**Hand-over after the customer visit: 1U rack cable modem**

A regional cable operator wants a DOCSIS 3.1 modem for small offices. It sits on a shelf or in a shallow wall rack, often beside a desk. They expect 50,000 a year. Cost aim: 75 euros ex works, of which at most 12 for case, cooling and hardware.

**Fits and connects to**
- EIA-310 rack: 450 mm between posts, 44.45 mm high. At most 100 mm deep over everything that sticks out, and 1.8 kg.
- Their existing ears: four M4 screws on a 25 mm square at each end, centred at mid-height, 30 mm behind the front.
- Coax: female F port, 3/8-32, at least 8 mm of free thread. Fitters tighten the cable to 2 N·m.
- Router: one 2.5 Gbit/s RJ45.
- Mains: 100 to 240 V through a C14 inlet, at most 30 W. Their C13 cord has a notch in its right side (earth up), 7 high, 3 long and 2.5 deep, centred 5.2 mm inside the inlet's face. A 50 N tug must not unplug it.

**In use**
- Inaudible at 1 m in a quiet room.
- Room at 0 to 45 °C, also with equipment directly above and below.
- A fitter reads the link state and steps through pages at the front without a laptop. Reset needs a paper clip.
- Upstream is 5 to 85 MHz, downstream 108 to 1218 MHz; at least 40 dB between the two paths.

**Safety and handling**
- IEC 62368-1: vents no wider than 2 mm; touchable metal within 0.1 ohm of the earth pin.
- No lasting damage from 100 N on the mains plug, 100 N down on the end of the F port, 50 N on the patch plug or screen, or 100 N anywhere on the top.

**Design reasoning**

**A slice 90 mm deep**

The rack fixes the outside. I make the body 442.4 mm wide and 43.7 mm high, which leaves 3.8 mm at each side between the posts. Depth is harder. I let 10 mm of F thread stand out behind an 80 mm body, 90 mm in all.

Mains comes to the unit, so the supply goes inside. I buy an open-frame one, 76.2 x 50.8 mm, 12 V and 30 W. The main board needs about 13 W, or 1.1 A of the supply's 2.5 A. If the supply stood behind the main board, the full 100 mm less 8 for thread, 2 for walls and 50.8 for the supply would leave 39 mm. The radio shield alone needs 44. So everything lies side by side: screen and mains inlet at the left end, then the supply, then a main board of 254 x 73.3 mm. This also keeps mains away from the coax. A folded polycarbonate sheet lies between the supply and the tray, and 9.7 mm of air stays above its tallest part.

The case is galvanised steel, 1.0 mm thick. It has about 0.13 m² of sheet, so it weighs 0.13 x 7.85 = 1.0 kg. Sheet of 1.5 mm would add half a kilogram and take the unit from 1.5 to 2.0 kg, over the limit. Aluminium would spread heat better, but steel suits the 12 euro budget and is easily spot-welded.

**Sixteen watts without a sound**

With the supply's losses, about 16 W must leave. A fan would settle it, but it would be heard beside a desk. The next idea is a finned sink that warms the inside air and lets the vents carry it off. Twenty front slots of 16.4 x 1.6 mm give about 525 mm². At 0.2 m/s and a 25 K rise, that air carries 0.105 l/s x 1.15 g/l x 1 J/gK x 25 K = 3.0 W. The vents only help; the skin must do the work.

So the processor's sink is an aluminium channel with two wings that lie 3.1 mm under the top, with soft pads squeezed between. The processor gives 6 W. Its own pad, 21 mm square and 1.6 thick at 5 W/mK, costs 0.7 K/W; the two cover pads, at 3 W/mK, cost 0.55 K/W together. That makes about 8 K from chip to steel, apart from the sink itself. Four soldered spacers set the first gap, so screw torque cannot crush the chip. Another pad takes the heat of tuner and amplifier to the floor.

The whole skin is 0.116 m². At 10 W/m²K it runs 16 / 1.16 = 14 K above the room on average. On a shelf, which covers the underside, it is 16 / 0.81 = 20 K. With top and bottom covered, 0.046 m² remains and the rise is 35 K. This is the design's tightest point.

**Four rooms for the radio**

Transmitter and receiver share one port. A plain can over both would let them couple inside it, so two crossed fences divide a 62 x 44 mm shield into four rooms: two for filters, one for the tuner and one for the transmitter. Frame and fences are tin-plated steel, soldered to the board. The lid is nickel silver and snaps on, so the rooms can be inspected.

The case has seams too. An open 440 mm seam is half a wave long at 150,000 / 440 = 341 MHz, inside the receive band. Under the rear edge of the top I therefore weld a stainless strip with 21 fingers at 20 mm pitch, which pinch the rear panel's return against the top. For the same reason the vents are twenty short slots a side: the longest, 16.8 mm, is half a wave at about 9 GHz.

**Hands on the plugs**

The F port could hang on its solder legs. They stand 4 mm either side of its axis, so 2 N·m would pull with 2000 / 8 = 250 N on each side, 125 N a leg. I don't want that on solder. A 1.5 mm steel bracket grips two flats on the port and passes the torque to the tray through two screws 40 mm apart, 50 N each.

The inlet snaps into an upstand of the tray. Its upper part is tied to the rear panel by two studs, which brace it when someone pushes the plug. Beside it runs a moulded slider. It moves 4 mm and puts a 2 x 6 mm bolt 2.2 mm into the inlet's recess, where the cord's notch is. A wire bail would need no notch, but it hangs loose behind the unit and gets left off. For a 50 N tug with a lever of 1.1 mm, the bolt sees 50 x 1.1 / 4 = 14 MPa, little for PC-ABS.

Lamps would be cheaper than a screen, but they can't show pages. I buy a 1.3 inch touch module. Its glass stands flush in a 23.4 mm window, backed by foam and a steel angle that takes the finger's push to the tray. The reset switch hangs under the board, and its 2.6 mm plunger covers the whole 2 mm pinhole, so a clip cannot slip past.

**Closing the case**

The cover is one sheet: top, ends and front. A separate front would be another painted part and another long seam. Because screen and jack stand in the front's openings, the cover cannot drop straight down. It is lowered 11 mm ahead of its place and pushed home, and its lower return slides under a raised lap of the tray. Five screws tie these from below; three at each end do the rest.

The vents lie high, with only 2.8 mm of sheet above them at the front and 2.9 mm at the rear. Five slots a side, about 76 mm long, would pass more air. But 100 N on the edge over the middle of one would bend that strip with 100 x 76 / 8 = 950 Nmm. Its section modulus is 1 x 2.8² / 6 = 1.3 mm³, so it would see about 730 MPa and yield. With twenty slots and 3 mm webs between them, the longest gives 100 x 16.8 / 8 = 210 Nmm and about 160 MPa, where such steel mostly yields above 200. That costs an eighth of the air.

At 50,000 a year the flat fences are blanked, and the folded metal parts come from progressive dies. That asks for one thickness per part, bend reliefs, and threads in pressed nuts or drawn collars. The sink is sawn from an extrusion, and the slider is moulded. The tray stays bare for earthing; cover and rear panel are painted, with contact places masked. Supply, inlet, jack, F port, switch, screen and fasteners are bought.

Assembly starts with standoffs, nuts and earth studs pressed into the tray. The slider goes in through the inlet's cut-out, and the inlet shuts it in. Earth leads, insulator, floor pad and supply follow. The main board comes complete with shield and coax bracket, and is lowered so that the F thread drops between two upstands. Then come sink and pads, rear panel, leads, screen carrier and screen. Last, the cover's earth lead is clamped and the cover pushed home.

**Against the brief**

- *Size and mass:* met. The body is 442.4 x 43.7 mm in 450 x 44.45, the depth 90 mm of 100 with 10 mm of free thread for the 8 asked, and the mass 1.5 kg of 1.8.
- *Connections and ears:* met. C14, F and RJ45 are as given, and the M4 squares are 25 mm, at mid-height, 30 mm behind the front.
- *Input power:* met, about 16 W drawn and 25 rated, of 30 allowed.
- *Noise:* to be tested. Nothing turns, but the supply's coils may hum.
- *Screen and reset:* met in hardware, by the touchscreen and a 2 mm hole for a clip; software for link state and pages isn't shown, and must be tested.
- *Vents:* met, 1.6 mm against 2.
- *45 °C on a shelf:* to be tested. I estimate about 80 °C at the processor in free air and 86 on the shelf; it may reach 105.
- *45 °C between neighbours:* missed by estimate. If they take no heat, the processor reaches about 110 °C; at 35 °C it stays just under 100. Supply and screen share that heat, and many stop at 70 °C: their limits must be checked, also for the shelf. Hot racks need a free unit above, and the skin, at 45 + 35 = 80 °C, can burn a fitter's hand. To stay silent, the rear needs outside fins before release, joined to the processor's sink and within the 20 mm that the depth limit leaves; they must be sized for chip, supply, screen and skin and tested between neighbours, and they add mass and cost.
- *Earth path of 0.1 ohm, and 40 dB between paths:* to be tested.
- *Cord tug:* to be tested on their cord. Other C13 cords fit but cannot be locked.
- *100 N on the top:* to be tested, above all at the front and rear edges over a vent. The middle sinks an estimated 0.5 mm, and the strips above the vents reach about 160 MPa. DX51D guarantees no yield, so cover and rear panel need a grade that does, such as S250GD.
- *100 N on the mains plug:* to be tested; I estimate 0.6 mm of movement.
- *Screen, 50 N:* to be tested. Pressed at the glass's top edge, the carrier reaches about 220 MPa, near yield, so it needs 2 mm sheet: 220 x (1.5 / 2)² = 124 MPa.
- *F port and patch plug:* to be tested, the port also at 2 N·m.
- *Cost:* not costed; quotes must be set against the 75 and 12 euros. Plain steel, the one-piece cover, die-made parts and drawn collars serve it.

The model doesn't have the outside fins, the steel grade with a guaranteed yield or the 2 mm screen carrier yet.

Nothing is sealed against dust or water, which suits an office but not a workshop.

design.py (build123d, millimetres) builds the pieces and their assembly, and ends with product, the parts list, where each made piece names the folder of its shop programs. Its other words: bodies: what moves as one, the first standing still; joins: how the copies of a body hold; joints: a tree, each at 0 in the pose drawn; holds_by: the pair that keeps a setting, or hand, or load; flexible: thin and springy; stops: copies that meet at the end of a range; followers: pushed along until they touch; cables: drawn only; order: each copy with the way it comes from, and how far; show: about six seconds of the product at work; in_place: wound, tied or threaded where it sits; limbs: a latch, tab or flap that bends as part of its piece; yearly: how many are made in a year; spec: the ratings, loads, sizes and flows of such a product; tools: tool points with their payload. Part 1 of 2:

FILE: design.py
"""1U rack cable modem: a folded steel case, a main board, a mains supply and a touchscreen."""
from math import radians, tan

from build123d import *

L, D, H = 442.4, 80, 43.7
FRONT, REAR, MID = -D / 2, D / 2, H / 2
T, R = 1, 0.8  # case sheet and its inside bend radius
BEND = R + T
RELIEF = BEND + 0.5  # a wall grows wider than its bend from here on
SEAM = 0.2

# Cover: top, front and ends
WRAP = 9.5  # returns of the front
COVER_Y = FRONT + WRAP + SEAM
VENTS, VENT_H, VENT_WEB, VENT_X = 20, 1.6, 3, 7.1  # short slots, so that the strip above them bears a hand on the top
FRONT_VENT, FRONT_VENT_Z = 16.4, 40.1
SCREEN_X, WINDOW, WINDOW_R = -205, 23.4, 2
JACK_X, JACK_Z, JACK_CUT = 173.3, 15.8, (17.4, 14)
MOUTH_Z, LINK_LIGHT = -4.2, ((4.3, 7.5), (0, 3), (3.4, 5.2))  # floor of the jack's mouth and its light, from the middle of its face
RESET_X, RESET_Z, RESET_D = 206, 6, 2
PANEL_SCREWS = [(-34.2, MID + s * 14.2) for s in (-1, 1)]  # y, z
FLOOR_SCREWS = [(90 * i, -33.5) for i in range(-2, 3)]  # they tie the floor to the front
CSK_M2, CSK_M3, CSK_DEPTH = 4, 6.5, 0.7  # countersinks
SUNK = 0.15  # heads that the rear panel covers lie this far below the sheet
EAR_Y, EAR_PITCH, EAR_CLEAR = -10, 25, 5.2  # seat of a rack ear, four M4 x 8 on a square; the ears are packed loose
EAR_HOLES = [(EAR_Y + a * EAR_PITCH / 2, MID + b * EAR_PITCH / 2) for a in (-1, 1) for b in (-1, 1)]
RAIL_HOLE, RAIL_CLEAR = (-9, MID), 8.2
END_SCREW = (EAR_Y, MID - EAR_PITCH / 2)
TONGUE_L, TONGUE_T, FINGERS, FINGER_GAP = 410, 0.4, 21, 10  # spring strip, spot-welded under the top
TONGUE_Y, TONGUE_LAND, TONGUE_CREST, TONGUE_DIP, PINCH = 20, 7.5, 35.5, 1.9, 0.15  # its fingers press the rear panel's return to the top
COVER_SLIDE = WRAP + 1.5  # the cover is lowered this far in front of its place, then pushed home

# Rear panel and cord lock
LEDGE = 8  # the return on which the top lies
REAR_VENT, REAR_VENT_Z = 16.8, 39
REAR_SCREWS = [(x, 5.5) for x in (-210.5, 0, 210.5)]  # x, z
COAX_X, COAX_Z, COAX_CLEAR = 0, 15.5, 10.5
INLET_X, INLET_Z, INLET_FLANGE = -171.5, 19, (34, 26)
INLET_WINDOW = (INLET_FLANGE[0] + 0.6, INLET_FLANGE[1] + 0.6)
REAR_STUDS, STUD_HOLE = [(INLET_X + s * 21.5, 30) for s in (-1, 1)], 5.2  # they earth the panel, which braces the inlet
STUD_WASHER = (3.1, 8, 0.6)  # bore, diameter, thickness; it bites the tray, and keeps the nut off the stud's plain neck
KNOB_X, KNOB = 25, (2, 8.6)  # the lock's knob when open: its outer face from the inlet's middle, thickness and height
KNOB_OUT, LOCK_TRAVEL, PLAY = 3, 4, 0.15
BOLT, NECK = (2, 6), 5
DETENT_X, DETENT_H, DETENT_SLOT = 38, 0.95, (2.5, 7)  # a sprung tooth clicks into a slot at each end of the travel, deeper than the lock can rock in its play

# Tray
TRAY_L, TRAY_REAR = L - 2 * (T + SEAM), REAR - T
FLOOR_Y, WALL_Y, WALL_H, LIP_H = -27, -37.5, 41.5, 10.3  # front of the floor and of the end walls, heights
LAP_L, LAP_Y, LAP_ANGLE = 432, -36.3, 30  # joggled edge that lies on the cover's lower return
LEAD_IN, LEAD_ANGLE = 2.2, 15  # its edge is bent up
UPSTAND, INLET_CUT = (90, 35), (27.5, 20)  # holds the inlet and the cord lock
INLET_BODY = (INLET_CUT[0] - 0.2, INLET_CUT[1] - 0.2)
COAX_UPSTAND = (70, 23)  # holds the coax bracket
COLLAR_H = 0.8  # drawn collars of the M2 threads, as high as the sheet gives
CLINCH = {3: (4.2, 6.3, 1.5), 4: (5.4, 7.9, 2), 5: (6.4, 8.7, 2)}  # hole, body and height of the clinch nuts
STANDOFF_D, STANDOFF_H = 4.2, 8
EARTH_STUDS, EARTH_D = [(-184, -7), (-184, -20)], 4  # one for the inlet's earth, one for the lead to the cover
BOND_AT = (-184, 11)  # x, z of the cover's own stud
LOCK_T, LUG_T, LUG_L, LUG_AXIS, STUD_FLANGE = 0.8, 0.75, 17, 1.65, 0.8  # toothed washer, earth lug, foot of a weld stud

# Main board and what stands on it
PCB_X, PCB_Y, PCB_T = (-42, 212), (-38.3, 35), 1.6
PCB_TOP = STANDOFF_H + PCB_T
PCB_SCREWS = [(x, y) for y in (25, -20) for x in (-22, 55, 192)]
PCB_HOLE, SCREW_HOLE = 3.2, 3.4
CHIP_AT, CHIP, CHIP_H = (103, 0), 23, 2.4
PAD, PAD_T, SPACER_D, SPACER_H = 21, 2, 6, 4  # the spacers leave the thermal pad 1.6 thick
FLOOR_PAD_AT, FLOOR_PAD, FLOOR_PAD_T = (37, 8), (20, 32), 8.5  # takes the heat of tuner and amplifier to the floor
SINK_L, SINK_W, SINK_H, SINK_BASE, SINK_WALL = 60, 60, 26, 4, 3
WING, WING_T = 28, 2.5  # two wings take the processor's heat to the cover
FINS, FIN_PITCH, FIN_H, FIN_ROOT, FIN_ANGLE = 5, 8, 20, 2, 89
SINK_Z = PCB_TOP + SPACER_H
SINK_HOLES = [(a * 22, b * 22) for a in (-1, 1) for b in (-1, 1)]  # screwed through spacers and board to the tray
COVER_PAD, COVER_PAD_T = (26, 36), 4  # on the wings, in front of the tongue's way; squeezed to 3.1
COVER_PADS = [(s * (SINK_L + WING) / 2, (COVER_PAD[1] - SINK_W) / 2) for s in (-1, 1)]
CAN_AT, CAN, CAN_H, CAN_T, CAN_RIM = (18, 8), (62, 44), 18, 0.4, 4  # RF shield frame
LEG_W, LEG_L, LEG_HOLE = 1.2, 2.6, 1.5
END_LEGS = [(a * (CAN[0] - CAN_T) / 2, y) for a in (-1, 1) for y in (-14, 0, 14)]
SIDE_LEGS = [(x, b * (CAN[1] - CAN_T) / 2) for b, xs in ((-1, (-28, -14, 0, 14, 28)), (1, (0, 14, 28))) for x in xs]
LONG_LEGS, LONG_GATES = (-22, -7, 7, 22), (-14,)  # the long fence parts receiver from transmitter; a track passes each gate
CROSS_LEGS, CROSS_GATES = (-8, 8), (-16, 16)  # the cross fence parts the filters from the chips
FENCE_LEGS = [(x, 0) for x in LONG_LEGS] + [(0, y) for y in CROSS_LEGS]
GATE, FENCE_TAB, FENCE_PLAY = (2, 1), 3, 0.1
LID_T, LID_GAP, LID_SKIRT, LID_VENT = 0.2, 0.15, 9.5, 2
LID = tuple(v + 2 * (LID_T + LID_GAP) for v in CAN)
LID_VENTS = [(x, y) for x in (7, 15, 23) for y in (-14, -7, 7, 14)]
DIMPLE_D, DIMPLE_H, DIMPLE_HOLE, DIMPLE_Z = 1.5, 0.4, 1.8, CAN_H - 7  # the dimples seat on their flanks, and stay sprung
END_DIMPLES, SIDE_DIMPLES = (-15, -5, 5, 15), (-26, -7, 8, 24)
COAX_D, COAX_PITCH, COAX_OUT, COAX_FLATS = 9.525, 0.794, 10, 8.6  # F port, 3/8-32 UNEF
COAX_BODY, COAX_DEPTH, SHOULDER_Y = 11.8, 13, 31
COAX_Y, COAX_L = SHOULDER_Y - COAX_DEPTH / 2, REAR + COAX_OUT - SHOULDER_Y
COAX_LEGS = [(a * 4, b * 4) for a in (-1, 1) for b in (-1, 1)]
BRACKET_T, BRACKET_R = 1.5, 1.2  # sheet and bend radius of coax bracket and screen carrier
BRACKET, BRACKET_BAY, COAX_LOCK_T = (54, 15), 22, 0.5  # keyed on the port's flats, it takes the cable's torque to the tray
BRACKET_SCREWS = [(COAX_X + s * 20, COAX_Z) for s in (-1, 1)]
NOTCH, NOTCH_Y = BRACKET_BAY + 4, SHOULDER_Y - 0.5  # room for it in the board
JACK, JACK_DEPTH = (16.8, 13.4), 21.6  # shielded jack with transformers
JACK_PEGS, JACK_PEG_D = [(a * 5.715, 10.9) for a in (-1, 1)], 3.25
JACK_LEGS, JACK_LEG_D = [(a * 7.745, 13.95) for a in (-1, 1)], 1.6
RESET_Y, RESET_BODY, PLUNGER_D, RESET_TRAVEL = -35.8, 4.5, 2.6, 0.25  # the plunger covers the whole pinhole
RESET_LEGS, RESET_HOLE = [(-1.5, -0.7), (1.5, -0.7), (-2.5, 1.8), (2.5, 1.8)], 1  # two contacts, two legs of its bracket
POWER_AT, PIN_PITCH, PIN_HOLE = (-34, -6), 3.96, 1.7  # 12 V header
FLEX_X, FLEX_Y, FLEX_W = -33, -32.5, 8  # screen lead
FLEX_T, FLEX_GRIP = 0.3, 0.26  # its thickness, and the gap of the contacts that grip it

# Screen, supply
LCD, LCD_T, SOCKET = (25, 26.6), 2.2, (6, 11)
CUSHION, CUSHION_T, CUSHION_GAP = (21, 22), 1, 0.7  # firm foam tape behind the screen, free and squeezed
SOCKET_CUT = (SOCKET[0] + 0.4, SOCKET[1] + 0.4)  # locates the screen
CARRIER_Y, CARRIER_W, CARRIER_FOOT = FRONT + T + LCD_T + CUSHION_GAP, 22, 18  # the foot keeps clear of the ear's screws
CARRIER_X = SCREEN_X + (CARRIER_W - CARRIER_FOOT) / 2
CARRIER_SCREWS = [(CARRIER_X, y) for y in (-21, 1)]
PSU_AT, PSU, PSU_H = (-100, 4), (76.2, 50.8), 25
PSU_HOLES = [(a * 34.95, b * 22.25) for a in (-1, 1) for b in (-1, 1)]  # 2 x 3 inch supply
PSU_PLUG_X = 35.1
FOIL, FOIL_H, FOIL_T, FOIL_R, FOIL_HOLE = (88, 59), 32, 0.5, 1, 4.6  # insulator
PLUG_SEAT, PLUG_H, TAB_Z, RECEPTACLE_L = 3, 10.5, -16, 19
INLET_PINS = [(-7, -2), (7, -2), (0, 2)]  # IEC 60320 C14: live, neutral, earth

UP = (Align.CENTER, Align.CENTER, Align.MIN)
DOWN = (Align.CENTER, Align.CENTER, Align.MAX)
STANDING, HANGING = (Align.CENTER, Align.MIN), (Align.CENTER, Align.MAX)
FRONT_PLANE = Plane((0, FRONT, MID), x_dir=(1, 0, 0), z_dir=(0, 1, 0))
COVER_PLANE = Plane((0, 0, H), x_dir=(-1, 0, 0), z_dir=(0, 0, -1))
CAN_PLANE = Plane((0, 0, CAN_H), x_dir=(1, 0, 0), z_dir=(0, 0, -1))
LID_PLANE = CAN_PLANE.offset(-LID_T)


def about(origin, points):
    return [(origin[0] + x, origin[1] + y) for x, y in points]


SINK_SCREWS = about(CHIP_AT, SINK_HOLES)
BOARD_SCREWS = PCB_SCREWS + about(PSU_AT, PSU_HOLES)
STANDOFFS = BOARD_SCREWS + CARRIER_SCREWS + SINK_SCREWS


def vent_middles(length):
    return [VENT_X + (i - (VENTS - 1) / 2) * (length + VENT_WEB) for i in range(VENTS)]


def on_ends(x, points):
    """Places on both ends at (y, z), z pointing outward."""
    return [Plane((s * x, y, z), x_dir=(0, s, 0), z_dir=(s, 0, 0)).location for s in (-1, 1) for y, z in points]


def on_rear(y, points):
    """Places at (x, z), z pointing to the rear."""
    return [Plane((x, y, z), x_dir=(-1, 0, 0), z_dir=(0, 1, 0)).location for x, z in points]


def on_floor(z, points):
    """Places at (x, y), z pointing down."""
    return [Location((x, y, z), (180, 0, 0)) for x, y in points]


def dimple_places(length, width):
    """Places round the four walls of the shield, z pointing outward."""
    sides = on_rear(width / 2, [(x, DIMPLE_Z) for x in SIDE_DIMPLES])
    return on_ends(length / 2, [(y, DIMPLE_Z) for y in END_DIMPLES]) + sides + [Rot(0, 0, 180) * at for at in sides]


def nut_places(end, rear):
    """Places of the clinch nuts of each thread, on the end walls at x = +-end and on the rear lip."""
    return {3: on_ends(end, [END_SCREW]) + on_rear(rear, REAR_SCREWS), 4: on_ends(end, EAR_HOLES), 5: on_ends(end, [RAIL_HOLE])}


def block(xs, ys, zs, mode=Mode.ADD):
    """A box between two x, two y and two z."""
    with Locations(tuple(sum(v) / 2 for v in (xs, ys, zs))):
        Box(*(abs(v[1] - v[0]) for v in (xs, ys, zs)), mode=mode)


def pan(length, width, end_h, side_h, t=T, r=R):
    """A sheet on z = 0 with four walls folded up; outside sizes."""
    with BuildPart() as folded:
        for plane, span, run, h in ((Plane.XZ, length, width, end_h), (Plane.YZ, width, length, side_h)):
            with BuildSketch(plane):
                with Locations((0, h)):
                    RectangleRounded(span, 2 * h, r + t)
                    RectangleRounded(span - 2 * t, 2 * (h - t), r, mode=Mode.SUBTRACT)
                    Rectangle(span, h, align=STANDING, mode=Mode.SUBTRACT)
            extrude(amount=run / 2 - r - t, both=True)
    return folded.part


def fold(plane, corners, width, t=T, r=R):
    """A strip folded at these corners of its middle line, and as wide on each side of the plane."""
    with BuildPart() as strip:
        with BuildSketch(plane):
            with BuildLine():
                FilletPolyline(*corners, radius=r + t / 2)
            trace(line_width=t)
        extrude(amount=width / 2, both=True)
    return strip.part


def countersinks(places, d):
    with Locations(places):
        CounterSinkHole(d / 2 - CSK_DEPTH, d / 2, depth=T, counter_sink_angle=90)


def make_cover():
    edge, back, skirt = L / 2 - T, FRONT + WRAP, H - RELIEF
    with BuildPart() as cover:
        add([COVER_PLANE * pan(L, D, H, WRAP), FRONT_PLANE * pan(L, H, WRAP, WRAP)])  # a bend relief at each front corner
        block((-L, L), (REAR - BEND, REAR), (0, H), Mode.SUBTRACT)
        for s in (-1, 1):  # the ends lap over the rear panel's edges, and a seam parts them from the front's returns
            end = (s * edge, s * L / 2)
            block(end, (COVER_Y, REAR), (0, skirt))
            block(end, (back, COVER_Y), (0, skirt), Mode.SUBTRACT)
            block(end, (FRONT + BEND, back), (skirt - SEAM, skirt), Mode.SUBTRACT)
            block((s * (L / 2 - BEND), end[1]), (FRONT + BEND, FRONT + BEND + SEAM), (skirt, H), Mode.SUBTRACT)
            block(end, (FRONT, FRONT + RELIEF), (0, BEND), Mode.SUBTRACT)
            block(end, (FRONT, back), (0, T + SEAM), Mode.SUBTRACT)
        block((-edge, edge), (FRONT + RELIEF, back), (0, T))
        with BuildSketch(Plane.XZ.offset(-FRONT)):
            with Locations([(x, FRONT_VENT_Z) for x in vent_middles(FRONT_VENT)]):
                RectangleRounded(FRONT_VENT, VENT_H, 0.5)
            with Locations((SCREEN_X, MID)):
                RectangleRounded(WINDOW, WINDOW, WINDOW_R)
            with Locations((JACK_X, JACK_Z)):
                RectangleRounded(*JACK_CUT, 0.5)
            with Locations((RESET_X, RESET_Z)):
                Circle(RESET_D / 2)
        extrude(amount=-T, mode=Mode.SUBTRACT)
        with Locations(on_ends(L / 2, EAR_HOLES)):
            Hole(EAR_CLEAR / 2, depth=T)
        with Locations(on_ends(L / 2, [RAIL_HOLE])):
            Hole(RAIL_CLEAR / 2, depth=T)
        countersinks(on_ends(L / 2, PANEL_SCREWS) + on_floor(0, FLOOR_SCREWS), CSK_M2)
        countersinks(on_ends(L / 2, [END_SCREW]), CSK_M3)
    return cover.part


def make_tongue():
    """Its welded face lies on z = 0; the crests of its fingers are drawn as they stand free."""
    mid, root, pitch = -TONGUE_T / 2, TONGUE_Y + TONGUE_LAND, (TONGUE_L + FINGER_GAP) / FINGERS
    corners = [(TONGUE_Y, mid), (root, mid), (root + 2.5, -TONGUE_DIP), (TONGUE_CREST, mid - T + PINCH), (TONGUE_CREST + 2.5, -TONGUE_DIP)]
    with BuildPart() as tongue:
        add(fold(Plane.YZ, corners, TONGUE_L, TONGUE_T))
        with BuildSketch():
            with Locations((0, root - 1)), GridLocations(pitch, 0, FINGERS - 1, 1):
                RectangleRounded(FINGER_GAP, 20, 0.5, align=STANDING)
        extrude(amount=-2 * TONGUE_DIP, mode=Mode.SUBTRACT)
    return tongue.part


def make_rear_panel():
    y, z = REAR - T / 2, H - 1.5 * T
    with BuildPart() as panel:
        add(fold(Plane.YZ, [(y, 0), (y, z), (REAR - LEDGE, z)], TRAY_L - 2 * T))
        block((-TRAY_L / 2, TRAY_L / 2), (TRAY_REAR, REAR), (0, H - T - RELIEF))
        with BuildSketch(Plane.XZ.offset(-REAR)):
            with Locations([(x, REAR_VENT_Z) for x in vent_middles(REAR_VENT)]):
                RectangleRounded(REAR_VENT, VENT_H, 0.5)
            with Locations((INLET_X, INLET_Z)):
                RectangleRounded(*INLET_WINDOW, 1.5)
            with Locations((INLET_X - KNOB_X + (KNOB[0] + LOCK_TRAVEL) / 2, INLET_Z)):
                RectangleRounded(KNOB[0] + LOCK_TRAVEL + 2 * PLAY, KNOB[1] + 4 * PLAY, 0.3)
            with Locations((COAX_X, COAX_Z)):
                Circle(COAX_CLEAR / 2)
        extrude(amount=T, mode=Mode.SUBTRACT)
        countersinks(on_rear(REAR, REAR_SCREWS), CSK_M3)
    return panel.part


def make_cord_lock():
    """It slides toward -x to lock; x = 0 is the inlet's middle, and y = 0 the outer face of the tray's upstand."""
    face, tip, shoulder = -T - PLAY, INLET_BODY[0] / 2 + 2 * PLAY, INLET_BODY[0] / 2 + LOCK_TRAVEL
    back, tooth = face - BOLT[0], PLAY + DETENT_H
    with BuildPart() as lock:
        with BuildSketch():  # bolt, and spring arm with its tooth
            Polygon((tip + 0.5, face), (tip, face - 0.5), (tip, back + 0.5), (tip + 0.5, back), (DETENT_X + 1.5, back), (DETENT_X + 1.5, face), align=None)
            with Locations((DETENT_X, face)):
                Trapezoid(DETENT_SLOT[0] + 0.2, tooth, 45, align=STANDING)
        extrude(amount=BOLT[1] / 2, both=True)
        with BuildSketch():  # plate and knob, between which the sheet runs
            with Locations((KNOB_X, face)):
                Rectangle(KNOB_X - shoulder, BOLT[0], align=(Align.MAX, Align.MAX))
            with Locations((KNOB_X, PLAY)):
                Rectangle(KNOB[0], T + KNOB_OUT - PLAY, align=(Align.MAX, Align.MIN))
        extrude(amount=KNOB[1] / 2, both=True, taper=0.5)
        block((shoulder, KNOB_X), (back, -PLAY), (-NECK / 2, NECK / 2))  # the neck runs in the tray's slot
        block((KNOB_X - KNOB[0], KNOB_X), (back, T), (-NECK / 2, NECK / 2))
    return lock.part


def make_tray():
    end, lip = TRAY_L / 2, (TRAY_REAR - T, TRAY_REAR)
    knee = FLOOR_Y - (R + T / 2) * tan(radians(LAP_ANGLE / 2))
    lap = [(FLOOR_Y + T, T / 2), (knee, T / 2), (knee - T / tan(radians(LAP_ANGLE)), 1.5 * T), (LAP_Y, 1.5 * T),
           (LAP_Y - LEAD_IN, 1.5 * T + LEAD_IN * tan(radians(LEAD_ANGLE)))]
    with BuildPart() as tray:
        add(pan(TRAY_L, 2 * TRAY_REAR, WALL_H, LIP_H))
        split(bisect_by=Plane.XZ.offset(-FLOOR_Y), keep=Keep.BOTTOM)
        for x in (-end, end - T):  # the end walls reach on into the cover's front, and back to the rear panel
            block((x, x + T), (WALL_Y, TRAY_REAR), (RELIEF, WALL_H))
        block((INLET_X - UPSTAND[0] / 2, INLET_X + UPSTAND[0] / 2), lip, (LIP_H, UPSTAND[1]))
        for s in (-1, 1):  # the F port is lowered between these two
            block((COAX_X + s * COAX_CLEAR / 2, COAX_X + s * COAX_UPSTAND[0] / 2), lip, (LIP_H, COAX_UPSTAND[1]))
        fillet(tray.edges().filter_by(Axis.X).filter_by_position(Axis.Z, WALL_H, WALL_H), 2)
        fillet(tray.edges().filter_by(Axis.Y).filter_by_position(Axis.Z, COAX_UPSTAND[1], UPSTAND[1]), 2)
        add(fold(Plane.YZ, lap, LAP_L))
        with BuildSketch(on_rear(TRAY_REAR, [(INLET_X, INLET_Z)])[0]):
            RectangleRounded(*INLET_CUT, 1)
            RectangleRounded(KNOB_X, NECK + 2 * PLAY, PLAY, align=(Align.MIN, Align.CENTER))
            with Locations((DETENT_X, 0), (DETENT_X - LOCK_TRAVEL, 0)):
                RectangleRounded(*DETENT_SLOT, 0.3)
        extrude(amount=-T, mode=Mode.SUBTRACT)
        for places, d in ((STANDOFFS, STANDOFF_D), (EARTH_STUDS, EARTH_D), (on_rear(TRAY_REAR, REAR_STUDS), STUD_HOLE)):
            with Locations(places):
                Hole(d / 2, depth=T)
        for thread, places in nut_places(end, TRAY_REAR).items():
            with Locations(places):
                Hole(CLINCH[thread][0] / 2, depth=T)
        countersinks(on_rear(TRAY_REAR, BRACKET_SCREWS), CSK_M3 + 2 * SUNK)
        with Locations(on_ends(end, PANEL_SCREWS) + on_floor(T, FLOOR_SCREWS)):  # M2, tapped in collars that are drawn inward
            Cylinder(1 + T / 2, T + COLLAR_H, align=DOWN)
            Hole(1, depth=T + COLLAR_H)
    return tray.part

def make_main_board():
    with BuildPart() as board:
        with BuildSketch() as outline:
            with Locations((sum(PCB_X) / 2, sum(PCB_Y) / 2)):
                Rectangle(PCB_X[1] - PCB_X[0], PCB_Y[1] - PCB_Y[0])
            with Locations((COAX_X, NOTCH_Y)):
                Rectangle(NOTCH, NOTCH, align=STANDING, mode=Mode.SUBTRACT)
            fillet(outline.vertices(), 1)
        extrude(amount=PCB_T)
        with Locations(PCB_SCREWS + SINK_SCREWS):
            Hole(PCB_HOLE / 2)
        with Locations(about(CAN_AT, END_LEGS + SIDE_LEGS + FENCE_LEGS) + about((COAX_X, COAX_Y), COAX_LEGS + [(0, 0)])):
            Hole(LEG_HOLE / 2)
        with Locations(about((JACK_X, FRONT), JACK_PEGS)):
            Hole(JACK_PEG_D / 2)
        with Locations(about((JACK_X, FRONT), JACK_LEGS)):
            Hole(JACK_LEG_D / 2)
        with Locations(about((RESET_X, RESET_Y), RESET_LEGS)):
            Hole(RESET_HOLE / 2)
        with Locations(POWER_AT), GridLocations(0, PIN_PITCH, 1, 2):
            Hole(PIN_HOLE / 2)
    return board.part


def make_shield_frame():
    room = [v / 2 - 1.5 * CAN_RIM for v in CAN]
    with BuildPart() as frame:
        add(CAN_PLANE * pan(*CAN, CAN_H, CAN_H, CAN_T, CAN_T))
        with BuildSketch(CAN_PLANE):  # a window over each room, for inspection, and slots for the fences' tabs
            with GridLocations(room[0] + CAN_RIM, room[1] + CAN_RIM, 2, 2):
                RectangleRounded(*room, 1)
            for span, turn in zip(CAN, (0, 90)):
                with PolarLocations(span / 4, 2, turn):
                    Rectangle(FENCE_TAB + FENCE_PLAY, CAN_T + FENCE_PLAY)
        extrude(amount=CAN_T, mode=Mode.SUBTRACT)
        with Locations(END_LEGS):
            Box(CAN_T, LEG_W, LEG_L, align=DOWN)
        with Locations(SIDE_LEGS):
            Box(LEG_W, CAN_T, LEG_L, align=DOWN)
        with Locations((COAX_X - CAN_AT[0], CAN[1] / 2)):  # the F port's body is soldered into this opening
            Box(COAX_BODY + 0.2, 4 * CAN_T, COAX_BODY + 0.1, align=UP, mode=Mode.SUBTRACT)
        with Locations(dimple_places(*CAN)):
            Hole(DIMPLE_HOLE / 2, depth=CAN_T)
    return frame.part


def fence(span, legs, gates, slot_y):
    """A wall across the shield, lying flat with its foot on y = 0; the two fences cross in slots of half their height."""
    height = CAN_H - CAN_T
    with BuildPart() as wall:
        with BuildSketch() as face:
            Rectangle(span - 2 * CAN_T - FENCE_PLAY, height, align=STANDING)
            fillet(face.vertices().group_by(Axis.Y)[-1], CAN_T)
            with Locations((-span / 4, height), (span / 4, height)):
                Rectangle(FENCE_TAB, CAN_T, align=STANDING)
            with Locations([(x, 0) for x in legs]):
                Rectangle(LEG_W, LEG_L, align=HANGING)
            with Locations([(x, 0) for x in gates]):
                Rectangle(*GATE, align=STANDING, mode=Mode.SUBTRACT)
            with Locations((0, slot_y)):
                Rectangle(CAN_T + FENCE_PLAY, height + FENCE_PLAY, mode=Mode.SUBTRACT)
        extrude(amount=CAN_T)
    return wall.part


def make_long_fence():
    return fence(CAN[0], LONG_LEGS, LONG_GATES, 0)


def make_cross_fence():
    return fence(CAN[1], CROSS_LEGS, CROSS_GATES, CAN_H - CAN_T)


def make_shield_lid():
    cone = dict(bottom_radius=DIMPLE_D / 2, top_radius=DIMPLE_D / 2 + DIMPLE_H, height=DIMPLE_H, align=DOWN)
    with BuildPart() as lid:
        add(LID_PLANE * pan(*LID, LID_SKIRT, LID_SKIRT, LID_T, LID_T))
        with Locations((COAX_X - CAN_AT[0], LID[1] / 2)):  # clear of the F port
            Box(COAX_BODY + 1, 4 * LID_T, COAX_BODY + 1, align=UP, mode=Mode.SUBTRACT)
        with Locations(dimple_places(*(v - 2 * LID_T for v in LID))):
            Cone(**cone)
        with Locations(dimple_places(*LID)):
            Cone(**cone, mode=Mode.SUBTRACT)
        with Locations([(x, y, CAN_H) for x, y in LID_VENTS]):
            Hole(LID_VENT / 2, depth=LID_T)
    return lid.part


def make_coax_bracket():
    """A hat: its crown lies on the port's shoulder and leaves room for the nut, and its feet lie on the tray's upstand."""
    x, crown, foot = (BRACKET_BAY - BRACKET_T) / 2, SHOULDER_Y + BRACKET_T / 2, TRAY_REAR - T - BRACKET_T / 2
    corners = about((COAX_X, 0), [(-BRACKET[0] / 2, foot), (-x, foot), (-x, crown), (x, crown), (x, foot), (BRACKET[0] / 2, foot)])
    with BuildPart() as bracket:
        add(fold(Plane.XY.offset(COAX_Z), corners, BRACKET[1], BRACKET_T, BRACKET_R))
        ends = bracket.edges().filter_by(Axis.Y).group_by(Axis.X)
        fillet(ends[0] + ends[-1], 2)
        with BuildSketch(on_rear(SHOULDER_Y, [(COAX_X, COAX_Z)])[0]):
            Circle(COAX_D / 2 + 0.1)
            Rectangle(2 * COAX_D, COAX_FLATS + 0.1, mode=Mode.INTERSECT)
        extrude(amount=BRACKET_T, mode=Mode.SUBTRACT)
        with Locations(on_rear(foot, BRACKET_SCREWS)):
            Hole(CLINCH[3][0] / 2)
    return bracket.part


def make_heat_sink():
    with BuildPart() as sink:
        with BuildSketch(Plane.XZ) as section:
            Rectangle(SINK_L, SINK_H, align=STANDING)
            with Locations((0, SINK_H)):
                Rectangle(SINK_L + 2 * WING, WING_T, align=HANGING)
            with Locations((0, SINK_BASE)):
                Rectangle(SINK_L - 2 * SINK_WALL, SINK_H, align=STANDING, mode=Mode.SUBTRACT)
                with GridLocations(FIN_PITCH, 0, FINS, 1):
                    Trapezoid(FIN_ROOT, FIN_H, FIN_ANGLE, align=STANDING)
            fillet(section.vertices(), 0.5)
        extrude(amount=SINK_W / 2, both=True)
        with Locations(SINK_HOLES):
            Hole(SCREW_HOLE / 2)
    return sink.part


def make_thermal_pad():
    with BuildPart() as pad:
        with BuildSketch():
            RectangleRounded(PAD, PAD, 1)
        extrude(amount=PAD_T)
    return pad.part


def make_floor_pad():
    with BuildPart() as pad:
        with BuildSketch():
            RectangleRounded(*FLOOR_PAD, 2)
        extrude(amount=FLOOR_PAD_T)
    return pad.part


def make_cover_pad():
    with BuildPart() as pad:
        with BuildSketch():
            RectangleRounded(*COVER_PAD, 2)
        extrude(amount=COVER_PAD_T)
    return pad.part


def make_insulator():
    with BuildPart() as foil:
        with BuildSketch(Plane.YZ):
            with Locations((0, FOIL_H)):
                RectangleRounded(FOIL[1], 2 * FOIL_H, FOIL_R + FOIL_T)
                RectangleRounded(FOIL[1] - 2 * FOIL_T, 2 * (FOIL_H - FOIL_T), FOIL_R, mode=Mode.SUBTRACT)
                Rectangle(FOIL[1], FOIL_H, align=STANDING, mode=Mode.SUBTRACT)
        extrude(amount=FOIL[0] / 2, both=True)
        with Locations(PSU_HOLES):
            Hole(FOIL_HOLE / 2)
    return foil.part


def make_screen_carrier():
    """An angle on two standoffs, which takes a finger's push to the tray."""
    y, z, top = CARRIER_Y + BRACKET_T / 2, STANDOFF_H + BRACKET_T / 2, MID + LCD[1] / 2
    with BuildPart() as carrier:
        add(fold(Plane.YZ.offset(CARRIER_X), [(y, top), (y, z), (CARRIER_SCREWS[1][1] + 6, z)], CARRIER_FOOT, BRACKET_T, BRACKET_R))
        block((SCREEN_X - CARRIER_W / 2, SCREEN_X), (CARRIER_Y, CARRIER_Y + BRACKET_T), (STANDOFF_H + BRACKET_R + 2 * BRACKET_T, top))
        fillet(carrier.edges().filter_by(Axis.Y).group_by(Axis.Z)[-1] + carrier.edges().filter_by(Axis.Z).group_by(Axis.Y)[-1], 2)
        with BuildSketch(on_rear(CARRIER_Y, [(SCREEN_X, MID)])[0]):
            RectangleRounded(*SOCKET_CUT, 0.5)
        extrude(amount=BRACKET_T, mode=Mode.SUBTRACT)
        with Locations(CARRIER_SCREWS):
            Hole(SCREW_HOLE / 2)
    return carrier.part


def make_screen_cushion():
    with BuildPart() as cushion:
        with BuildSketch():
            RectangleRounded(*CUSHION, 1)
            RectangleRounded(SOCKET_CUT[0] + 1, SOCKET_CUT[1] + 1, 1, mode=Mode.SUBTRACT)
        extrude(amount=CUSHION_T)
    return cushion.part


# Bought parts, to their outside sizes


def make_display():
    slot = FLEX_Y - FRONT - T
    with BuildPart() as display:
        with BuildSketch():
            RectangleRounded(*LCD, 0.5)
        extrude(amount=LCD_T)
        with BuildSketch():  # the touch glass stands flush in the cover's window
            RectangleRounded(WINDOW - 0.6, WINDOW - 0.6, WINDOW_R - 0.3)
        extrude(amount=-T)
        Box(*SOCKET, slot + 1.2, align=UP)
        with Locations((1.5, 0, slot)):
            Box(3, FLEX_W, FLEX_GRIP, mode=Mode.SUBTRACT)
    return display.part


def make_screen_flex():
    """It leaves the screen level, and is folded down into the board's socket."""
    right, foot = FLEX_X + FLEX_W / 2, PCB_TOP + 1.5
    with BuildPart() as flex:
        with BuildSketch(Plane.XZ):
            Polygon((SCREEN_X, MID + FLEX_W / 2), (SCREEN_X, MID - FLEX_W / 2), (right - FLEX_W, MID - FLEX_W / 2), (right - FLEX_W, foot),
                    (right, foot), (right, MID - FLEX_W / 2), (right - FLEX_W, MID + FLEX_W / 2), align=None)
        extrude(amount=FLEX_T / 2, both=True)
    return flex.part


def make_flex_socket():
    with BuildPart() as socket:
        Box(11, 3.4, 4.5, align=UP)
        with Locations((0, 0, 1.5)):
            Box(FLEX_W, FLEX_GRIP, 3, align=UP, mode=Mode.SUBTRACT)
    return socket.part


def make_processor():
    with BuildPart() as chip:
        Box(CHIP, CHIP, CHIP_H - 1, align=UP)
        Box(PAD, PAD, CHIP_H, align=UP)
    return chip.part


def jack_insert():
    """The jack's black core, without its mouth; y = 0 at the face, z = 0 at its middle."""
    with BuildPart() as core:
        block((0.3 - JACK[0] / 2, JACK[0] / 2 - 0.3), (0.3, JACK_DEPTH - 0.3), (PCB_TOP - JACK_Z, JACK[1] / 2 - 0.3))
    return core.part


def jack_mouth():
    """RJ45 jack, IEC 60603-7: 11.9 x 6.8, latch slots 6.3 and 4.06, catch 2.4 behind the face."""
    with BuildPart() as mouth:
        block((-5.95, 5.95), (0, 8.8), (MOUTH_Z, MOUTH_Z + 6.8))
        block((-3.15, 3.15), (0, 11.2), (MOUTH_Z + 4.4, MOUTH_Z + 8.5))
        block((-2.03, 2.03), (0, 2.4), (MOUTH_Z, MOUTH_Z + 10.4))
        block((-3.15, 3.15), (2.4, 11.2), (MOUTH_Z + 6.8, MOUTH_Z + 10.4))
        block(*LINK_LIGHT)
    return mouth.part


def make_jack_shell():
    seat = PCB_TOP - JACK_Z
    with BuildPart() as shell:
        block((-JACK[0] / 2, JACK[0] / 2), (0, JACK_DEPTH), (seat, JACK[1] / 2))
        block((-JACK[0] / 2, JACK[0] / 2), (0, T), (-JACK[1] / 2, seat))  # the face hangs over the board's edge
        with BuildSketch():  # spring tabs, drawn as they stand free; the cover's front presses them back
            for s in (-1, 1):
                x = s * JACK[0] / 2
                Polygon((x, 5), (x + s * 2.5, T - 0.2), (x + s * 2.2, T - 0.2), (x, 4.5), align=None)
        extrude(amount=2, both=True)
        add([jack_insert(), jack_mouth()], mode=Mode.SUBTRACT)
    return shell.part


def make_jack_body():
    with BuildPart() as body:
        add(jack_insert())
        add(jack_mouth(), mode=Mode.SUBTRACT)
        with Locations([(x, y, PCB_TOP - JACK_Z) for x, y in JACK_PEGS]):
            Cylinder(JACK_PEG_D / 2 - 0.05, 3, align=DOWN)
    return body.part


def make_jack_contacts():
    with BuildPart() as contacts:
        with BuildSketch(Plane.YZ.offset(-3.5 * 1.02 - 0.2)):
            Polygon((2.5, MOUTH_Z), (3.3, MOUTH_Z), (8.6, MOUTH_Z + 1.8), (8.5, MOUTH_Z + 2.05), align=None)
        wire = extrude(amount=0.4, dir=(1, 0, 0))
        with Locations([(1.02 * i, 0) for i in range(1, 8)]):
            add(wire)
    return contacts.part


def make_link_light():
    with BuildPart() as light:
        block(*LINK_LIGHT)
    return light.part


def make_coax_port():
    """F socket, 3/8-32 UNEF; its shoulder lies on z = 0, the board below -y."""
    rise = COAX_Z - PCB_TOP
    with BuildPart() as port:
        Cylinder(COAX_D / 2, COAX_L, align=UP)
        chamfer(port.edges().sort_by(Axis.Z)[-1], 0.5)
        Box(2 * COAX_D, COAX_FLATS, COAX_L, align=UP, mode=Mode.INTERSECT)
        block((-COAX_BODY / 2, COAX_BODY / 2), (-rise, COAX_BODY / 2), (-COAX_DEPTH, 0))
        with Locations((0, 0, COAX_L)):
            Hole(3.3, depth=10)
        with BuildSketch(Plane.XZ.offset(rise)):
            with Locations(about((0, -COAX_DEPTH / 2), COAX_LEGS + [(0, 0)])):
                Circle(LEG_HOLE / 2 - 0.15)
        extrude(amount=3)
    return port.part


def make_coax_insulator():
    with BuildPart() as insulator:
        Cylinder(3.3, 10, align=DOWN)
        Hole(0.7, depth=9)
    return insulator.part


def make_reset_switch():
    """It hangs under the board, and its plunger points to -y."""
    with BuildPart() as switch:
        block((-RESET_BODY / 2, RESET_BODY / 2), (-1.5, 1.5), (-RESET_BODY, 0))
        block((-2.9, 2.9), (1.5, 2.1), (-RESET_BODY, 0))
        with Locations(RESET_LEGS):
            Cylinder(RESET_HOLE / 2 - 0.2, 3, align=UP)
        with Locations(on_rear(-1.5, [(0, -RESET_BODY / 2)])):
            Hole(PLUNGER_D / 2 + 0.05, depth=0.5 + RESET_TRAVEL)
    return switch.part


def make_reset_plunger():
    with BuildPart() as plunger:
        with Locations(on_rear(-1, [(0, -RESET_BODY / 2)])):
            Cylinder(PLUNGER_D / 2, 1.7, align=DOWN)
    return plunger.part


def make_header(pitch=PIN_PITCH):
    """Pin header with a latch wall on its -x side."""
    with BuildPart() as header:
        block((-3.5, 2.5), (-pitch / 2 - 2, pitch / 2 + 2), (0, PLUG_SEAT))
        with BuildSketch(Plane.XZ):
            Polygon((-3.5, 0), (-2.5, 0), (-2.5, 9), (-3.3, 9), (-3.9, 7.5), (-3.5, 7.5), align=None)
        extrude(amount=2.5, both=True)
        with GridLocations(0, pitch, 1, 2):
            Box(1.1, 1.1, 10, align=UP)
    return header.part


def make_plug(pitch=PIN_PITCH):
    with BuildPart() as plug:
        block((-2.4, 3), (-pitch / 2 - 2, pitch / 2 + 2), (0, PLUG_H))
        with BuildSketch(Plane.XZ):  # the latch hooks under the barb of the header's wall
            Polygon((-2.4, PLUG_H), (-4.8, PLUG_H), (-4.8, 3), (-4, 3), (-3.5, 4.4), (-4, 4.4), (-4, PLUG_H - 1), (-2.4, PLUG_H - 1), align=None)
        extrude(amount=2, both=True)
        with GridLocations(0, pitch, 1, 2):
            Box(1.1, 1.1, 7.5, align=UP, mode=Mode.SUBTRACT)
    return plug.part


def make_supply_board():
    with BuildPart() as board:
        Box(*PSU, PCB_T, align=UP)
        with Locations(PSU_HOLES):
            Hole(PCB_HOLE / 2)
        with Locations((7.6, 0)):  # slot between mains and output
            Box(1.5, 35, PCB_T, align=UP, mode=Mode.SUBTRACT)
    return board.part


def make_supply_windings():
    tall = PSU_H - PCB_T
    with BuildPart() as wound:
        with Locations((7.6, 2, tall / 2)):  # transformer
            Box(15, 28, 0.8 * tall)
            Box(21, 15, tall)
        with Locations((-20.5, -10)):  # mains choke
            Box(10, 12, 16, align=UP)
    return wound.part


def make_supply_capacitors():
    with BuildPart() as cans:
        with Locations((-12, 10)):
            Cylinder(6.5, 22, align=UP)
        with Locations((23.5, 8.5), (23.5, -8.5)):
            Cylinder(4, 17, align=UP)
        fillet(cans.edges().filter_by(GeomType.CIRCLE), 0.6)
    return cans.part


def make_inlet():
    """IEC 60320 C14: recess 24.25 x 16.3. The flange's back lies on z = 0."""
    x, y = 24.25 / 2, 16.3 / 2
    with BuildPart() as inlet:
        with BuildSketch():
            RectangleRounded(*INLET_FLANGE, 1.2)
        extrude(amount=3)
        with BuildSketch():
            RectangleRounded(*INLET_BODY, 1.5)
        extrude(amount=TAB_Z)
        with BuildSketch(Plane.XY.offset(3)):
            RectangleRounded(30, 22, 1)
        extrude(amount=-0.6, mode=Mode.SUBTRACT)
        with BuildSketch(Plane.XY.offset(3)) as recess:
            Polygon((-x, -y), (x, -y), (x, y - 4.5), (x - 4.5, y), (4.5 - x, y), (-x, y - 4.5), align=None)
            fillet(recess.vertices(), 1.5)
        extrude(amount=-17.6, mode=Mode.SUBTRACT)
        with BuildSketch(Plane.YZ):  # snaps, which spring out behind the sheet
            Polygon((INLET_CUT[1] / 2 - 0.5, -T - 7), (INLET_CUT[1] / 2 + 0.6, -T - 0.05), (INLET_CUT[1] / 2 - 0.5, -T - 0.05), align=None)
            mirror(about=Plane.YZ)
        extrude(amount=6, both=True)
        block((x - 1, INLET_CUT[0]), (-BOLT[1] / 2 - 0.3, BOLT[1] / 2 + 0.3), (-T - BOLT[0] - 3 * PLAY, -T), Mode.SUBTRACT)  # for the cord lock's bolt
        add(make_inlet_pins(), mode=Mode.SUBTRACT)
    return inlet.part


def make_inlet_pins():
    with BuildPart() as pins:
        for (x, y), length in zip(INLET_PINS, (13.4, 13.4, 16.4)):  # earth makes first
            with Locations((x, y, TAB_Z)):
                Box(2, 4, length, align=UP)
                Box(0.8, 6.3, 8, align=DOWN)
    return pins.part


def make_receptacle():
    with BuildPart() as receptacle:
        with BuildSketch():
            RectangleRounded(4, 9, 1.5)
        extrude(amount=-11)
        Cylinder(2, RECEPTACLE_L, align=DOWN)
        Box(0.76, 6.3, 8.5, align=DOWN, mode=Mode.SUBTRACT)
    return receptacle.part


def make_earth_lug():
    with BuildPart() as lug:
        with BuildSketch():
            Circle(4)
            Rectangle(7, 2.8, align=(Align.MIN, Align.CENTER))
            Circle(2.15, mode=Mode.SUBTRACT)
        extrude(amount=LUG_T)
        with BuildSketch(Plane.YZ.offset(6.5)):
            with Locations((0, LUG_AXIS)):
                Circle(2.15)
        extrude(amount=LUG_L - 6.5)
    return lug.part


def make_washer(bore, d, t):
    with BuildPart() as washer:
        Cylinder(d / 2, t, align=UP)
        Hole(bore / 2)
    return washer.part


def make_toothed_washer(bore, d, t, inside=False):
    with BuildPart() as washer:
        add(make_washer(bore, d, t))
        with PolarLocations((bore if inside else d) / 2, 8):
            Box((d - bore) / 2, 1, 2, mode=Mode.SUBTRACT)
    return washer.part


def make_nut(thread, flats, h):
    with BuildPart() as nut:
        with BuildSketch():
            RegularPolygon(flats / 2, 6, major_radius=False)
        extrude(amount=h)
        Cone(flats / 2 + h * 3 ** 0.5, flats / 2, h, align=UP, mode=Mode.INTERSECT)
        Hole(thread / 2)
    return nut.part


def make_flange_nut():
    """M3, serrated underneath."""
    with BuildPart() as nut:
        add([make_nut(3, 5.5, 4), make_washer(3, 8, 0.8)])
    return nut.part


def make_clinch_nut(thread):
    """Its body stands on the inner face of the sheet."""
    hole, body, h = CLINCH[thread]
    with BuildPart() as nut:
        Cylinder(body / 2, h, align=UP)
        Cylinder(hole / 2, 0.9, align=DOWN)
        Hole(thread / 2)
    return nut.part


def make_stud(thread, length, flange=0):
    with BuildPart() as stud:
        Cylinder(thread / 2, length, align=UP)
        chamfer(stud.edges().sort_by(Axis.Z)[-1], 0.4)
        if flange:
            Cylinder(flange / 2, STUD_FLANGE, align=UP)
    return stud.part


def cross_recess(z, size):
    with Locations((0, 0, z)):
        for turn in (0, 90):
            with BuildPart(mode=Mode.PRIVATE) as wing:
                Cone(size / 6, size / 2, size / 2, align=DOWN)
                Box(size, size / 4.5, size, mode=Mode.INTERSECT)
            add(wing.part, rotation=(0, 0, turn), mode=Mode.SUBTRACT)

def make_flat_screw(thread, length, head, sink):
    """Countersunk screw with an undercut head (diameter, height) for thin sheet; z = 0 is its top, flush with the sheet."""
    r, under = head[0] / 2, head[1]
    with BuildPart() as screw:
        with BuildSketch(Plane.XZ):
            Polygon((0, 0), (0, -length), (thread / 2, -length), (thread / 2, -under), (sink / 2 - under, -under), (r, r - sink / 2), (r, 0), align=None)
        revolve()
        cross_recess(0, head[0] / 2)
    return screw.part


def make_pan_screw(length):
    with BuildPart() as screw:
        Cylinder(2.8, 2.4, align=UP)
        fillet(screw.edges().sort_by(Axis.Z)[-1], 1.2)
        Cylinder(1.5, length, align=DOWN)
        cross_recess(2.4, 3)
    return screw.part


SCREEN = Plane((SCREEN_X, FRONT + T, MID), x_dir=(1, 0, 0), z_dir=(0, 1, 0)).location
INLET = on_rear(TRAY_REAR, [(INLET_X, INLET_Z)])[0]
MAINS_IN = Location((PSU_AT[0] - PSU_PLUG_X, PSU_AT[1], PCB_TOP), (0, 0, 180))
DC_OUT = Pos(PSU_AT[0] + PSU_PLUG_X, PSU_AT[1], PCB_TOP)
DC_IN = Location((*POWER_AT, PCB_TOP), (0, 0, 180))  # its latch faces +x, and pin 1 (12 V) lies toward the rear
LOCK = INLET * Rot(90, 0, 0)
BOND = Plane((BOND_AT[0], FRONT + T, BOND_AT[1]), x_dir=(1, 0, 0), z_dir=(0, 1, 0)).location
EARTH_SEATS = [*(Pos(*at, T) for at in EARTH_STUDS), BOND * Pos(0, 0, STUD_FLANGE)]

if __name__ == "__main__":
    standoff, spacer, seats = make_washer(3, STANDOFF_D, STANDOFF_H), make_washer(3.3, SPACER_D, SPACER_H), nut_places(TRAY_L / 2 - T, TRAY_REAR - T)
    clinch = {thread: Rot(180, 0, 0) * make_clinch_nut(thread) for thread in CLINCH}
    cover_screw, panel_screw = make_flat_screw(3, 5, (6, 0.8), CSK_M3), make_flat_screw(2, 4, (3.5, 0.7), CSK_M2)
    board_screw, sink_screw = make_pan_screw(8), make_pan_screw(16)
    weld_stud, flange_nut = Rot(180, 0, 0) * make_stud(3, 6, 4.5), Rot(180, 0, 0) * make_flange_nut()
    stud_washer = Rot(180, 0, 0) * make_toothed_washer(*STUD_WASHER)
    earth_stud, toothed, lug, earth_nut = make_stud(EARTH_D, 10), make_toothed_washer(4.3, 8, LOCK_T), make_earth_lug(), make_nut(EARTH_D, 7, 3.2)
    cover_pad, receptacle, dc_plug = make_cover_pad(), make_receptacle(), make_plug()
    jack, can, reset = Pos(JACK_X, FRONT, JACK_Z), Pos(*CAN_AT, PCB_TOP), Pos(RESET_X, RESET_Y, STANDOFF_H)
    coax, upright = on_rear(SHOULDER_Y, [(COAX_X, COAX_Z)])[0], Location((0, CAN_T / 2, 0), (90, 0, 0))
    assembly = Compound(children=[
        Location() * make_tray(),  # Tray-1
        Location() * make_cover(),  # Cover-1
        Pos(0, 0, H - T) * make_tongue(),  # Cover tongue-1
        Location() * make_rear_panel(),  # Rear panel-1
        *[at * weld_stud for at in on_rear(TRAY_REAR, REAR_STUDS)],  # Weld stud
        *[at * stud_washer for at in on_rear(TRAY_REAR - T, REAR_STUDS)],  # Stud washer
        *[at * flange_nut for at in on_rear(TRAY_REAR - T - STUD_WASHER[2], REAR_STUDS)],  # Flange nut
        *[at * cover_screw for at in on_ends(L / 2, [END_SCREW]) + on_rear(REAR, REAR_SCREWS) + on_rear(TRAY_REAR - SUNK, BRACKET_SCREWS)],  # Cover screw
        *[at * panel_screw for at in on_ends(L / 2, PANEL_SCREWS) + on_floor(0, FLOOR_SCREWS)],  # Panel screw
        *[at * clinch[3] for at in seats[3] + on_rear(TRAY_REAR - T - BRACKET_T, BRACKET_SCREWS)],  # Clinch nut M3
        *[at * clinch[4] for at in seats[4]],  # Clinch nut M4
        *[at * clinch[5] for at in seats[5]],  # Clinch nut M5
        *[Pos(*at) * standoff for at in STANDOFFS],  # Standoff
        *[Pos(*at, STANDOFF_H + (PCB_T if at in BOARD_SCREWS else BRACKET_T)) * board_screw for at in BOARD_SCREWS + CARRIER_SCREWS],  # Board screw
        Pos(0, 0, STANDOFF_H) * make_main_board(),  # Main board-1
        Pos(*CHIP_AT, PCB_TOP) * make_processor(),  # Processor-1
        Pos(*CHIP_AT, SINK_Z - PAD_T) * make_thermal_pad(),  # Thermal pad-1
        Pos(*FLOOR_PAD_AT, T) * make_floor_pad(),  # Floor pad-1
        *[Pos(*at, PCB_TOP) * spacer for at in SINK_SCREWS],  # Sink spacer
        Pos(*CHIP_AT, SINK_Z) * make_heat_sink(),  # Heat sink-1
        *[Pos(*at, SINK_Z + SINK_BASE) * sink_screw for at in SINK_SCREWS],  # Sink screw
        *[Pos(*at, H - T - COVER_PAD_T) * cover_pad for at in about(CHIP_AT, COVER_PADS)],  # Cover pad
        can * make_shield_frame(),  # Shield frame-1
        can * upright * make_long_fence(),  # Long fence-1
        can * Rot(0, 0, 90) * upright * make_cross_fence(),  # Cross fence-1
        can * make_shield_lid(),  # Shield lid-1
        coax * make_coax_port(),  # Coax port-1
        coax * Pos(0, 0, COAX_L) * make_coax_insulator(),  # Coax insulator-1
        Location() * make_coax_bracket(),  # Coax bracket-1
        coax * Pos(0, 0, BRACKET_T) * make_toothed_washer(9.7, 12.7, COAX_LOCK_T, inside=True),  # Coax washer-1
        coax * Pos(0, 0, BRACKET_T + COAX_LOCK_T) * make_nut(COAX_D, 12.7, 2.4),  # Coax nut-1
        jack * make_jack_shell(),  # Jack shell-1
        jack * make_jack_body(),  # Jack body-1
        jack * make_jack_contacts(),  # Jack contacts-1
        jack * make_link_light(),  # Link LED-1
        reset * make_reset_switch(),  # Reset switch-1
        reset * make_reset_plunger(),  # Reset plunger-1
        DC_IN * make_header(),  # Power header-1
        Pos(FLEX_X, FLEX_Y, PCB_TOP) * make_flex_socket(),  # Flex socket-1
        Pos(0, FLEX_Y, 0) * make_screen_flex(),  # Screen flex-1
        SCREEN * make_display(),  # Display-1
        SCREEN * Pos(0, 0, LCD_T + CUSHION_GAP - CUSHION_T) * make_screen_cushion(),  # Screen cushion-1
        Location() * make_screen_carrier(),  # Screen carrier-1
        Pos(*PSU_AT, T) * make_insulator(),  # Insulator-1
        Pos(*PSU_AT, STANDOFF_H) * make_supply_board(),  # Supply board-1
        Pos(*PSU_AT, PCB_TOP) * make_supply_windings(),  # Supply windings-1
        Pos(*PSU_AT, PCB_TOP) * make_supply_capacitors(),  # Supply capacitors-1
        MAINS_IN * make_header(2 * PIN_PITCH),  # Supply input-1
        DC_OUT * make_header(),  # Supply output-1
        MAINS_IN * Pos(0, 0, PLUG_SEAT) * make_plug(2 * PIN_PITCH),  # Mains lead plug-1
        *[at * Pos(0, 0, PLUG_SEAT) * dc_plug for at in (DC_OUT, DC_IN)],  # DC plug
        INLET * make_inlet(),  # Mains inlet-1
        INLET * make_inlet_pins(),  # Inlet pins-1
        *[INLET * Pos(*at, TAB_Z) * receptacle for at in INLET_PINS],  # Receptacle
        LOCK * make_cord_lock(),  # Cord lock-1
        *[Pos(*at) * earth_stud for at in EARTH_STUDS],  # Earth stud
        BOND * make_stud(EARTH_D, 8, 5.5),  # Cover stud-1
        *[at * toothed for at in EARTH_SEATS],  # Toothed washer
        *[at * Pos(0, 0, LOCK_T) * lug for at in EARTH_SEATS],  # Earth lug
        *[at * Pos(0, 0, LOCK_T + LUG_T) * earth_nut for at in EARTH_SEATS],  # Earth nut
    ])


def copies(name, first, last):
    return [f"{name}-{i}" for i in range(first, last + 1)]


def bought(name, material, finish, grams, **more):
    return {"bought": name, "material": material, "finish": finish, "grams": grams, **more}


def threaded(d, pitch, start, end, male=True):
    return [{"male": male, "d": d, "pitch": pitch, "from": [0, 0, start], "to": [0, 0, end]}]


def wire(colour, *ends):
    """An insulated 0.75 mm2 lead through places, along their z."""
    return {"d": 2, "finish": f"{colour} plastic", "through": [["case", list(at.position), list(at.z_axis.direction)] for at in ends]}


def lead(plug, y, into=False):
    return plug * Location((0, y, PLUG_SEAT + PLUG_H), (180 * into, 0, 0))


def tab(i):
    return INLET * Location((*INLET_PINS[i], TAB_Z - RECEPTACLE_L), (180, 0, 0))


def barrel(i, into=False):
    return EARTH_SEATS[i] * Location((LUG_L, 0, LOCK_T + LUG_AXIS), (0, -90 if into else 90, 0))


SLACK = [Location((-159, 14, 4), (-90, 0, 0)), Location((-149, 14, 4), (90, 0, 0)), Location((-149, -22, 7), (90, 0, 0))]  # the cover stands aside on its lead
SILVER = "#c9c9ce paint"
STEEL = "galvanised steel DX51D"
SUPPLY = "open frame power supply 100-240 V to 12 V, 2.5 A, 30 W, with mains fuse"  # the fuse is on its own board, undrawn
RJ45 = "RJ45 jack 2.5GBASE-T, shielded, with transformers and white link LED"
F_PORT = "F coax socket 75 ohm, 3/8-32 with two flats, right-angle, for boards"
SWITCH = "tactile switch 4.5 x 4.5, right-angle with bracket, through-hole, 1.6 N"
C14 = "IEC appliance inlet C14, 10 A 250 V, snap-in, 1 mm panel, flange 34 x 26, slotted for a cord lock"
BACK, AHEAD, ABOVE, BELOW = [0, 1, 0], [0, -1, 0], [0, 0, 1], [0, 0, -1]
LEFT, RIGHT = [-1, 0, 0], [1, 0, 0]
LEFT_NUTS = ["Clinch nut M3-1", *copies("Clinch nut M4", 1, 4), "Clinch nut M5-1"]
RIGHT_NUTS = ["Clinch nut M3-2", *copies("Clinch nut M4", 5, 8), "Clinch nut M5-2"]
REAR_NUTS, BRACKET_NUTS = copies("Clinch nut M3", 3, 5), copies("Clinch nut M3", 6, 7)
EARTH_STACK = ("Toothed washer", "Earth lug", "Earth nut")

product = {
    "name": "1U rack cable modem",
    "yearly": 50000,
    "pieces": {
        "Tray": {"folder": "tray", "material": STEEL, "finish": "zinc steel"},
        "Cover": {"folder": "cover", "material": STEEL, "finish": SILVER},
        "Cover tongue": {"folder": "tongue", "material": "stainless steel 304", "finish": "stainless steel", "flexible": True},
        "Rear panel": {"folder": "rear_panel", "material": STEEL, "finish": SILVER},
        "Cord lock": {"folder": "cord_lock", "material": "PC-ABS V0", "finish": "#c9c9ce plastic"},
        "Main board": {"folder": "main_board", "material": "FR4", "finish": "green circuit board"},
        "Shield frame": {"folder": "shield_frame", "material": "steel DC01", "finish": "tin"},
        "Long fence": {"folder": "long_fence", "material": "steel DC01", "finish": "tin"},
        "Cross fence": {"folder": "cross_fence", "material": "steel DC01", "finish": "tin"},
        "Shield lid": {"folder": "shield_lid", "material": "nickel silver", "finish": "nickel", "flexible": True},
        "Coax bracket": {"folder": "coax_bracket", "material": STEEL, "finish": "zinc steel"},
        "Heat sink": {"folder": "heat_sink", "material": "aluminium 6063-T6", "finish": "black anodised aluminium"},
        "Thermal pad": {"folder": "thermal_pad", "material": "silicone", "finish": "#8fa6bd rubber"},  # all pads are of ceramic-filled gel
        "Floor pad": {"folder": "floor_pad", "material": "silicone", "finish": "#8fa6bd rubber"},
        "Cover pad": {"folder": "cover_pad", "material": "silicone", "finish": "#8fa6bd rubber"},
        "Screen cushion": {"folder": "screen_cushion", "material": "foam", "finish": "black foam"},
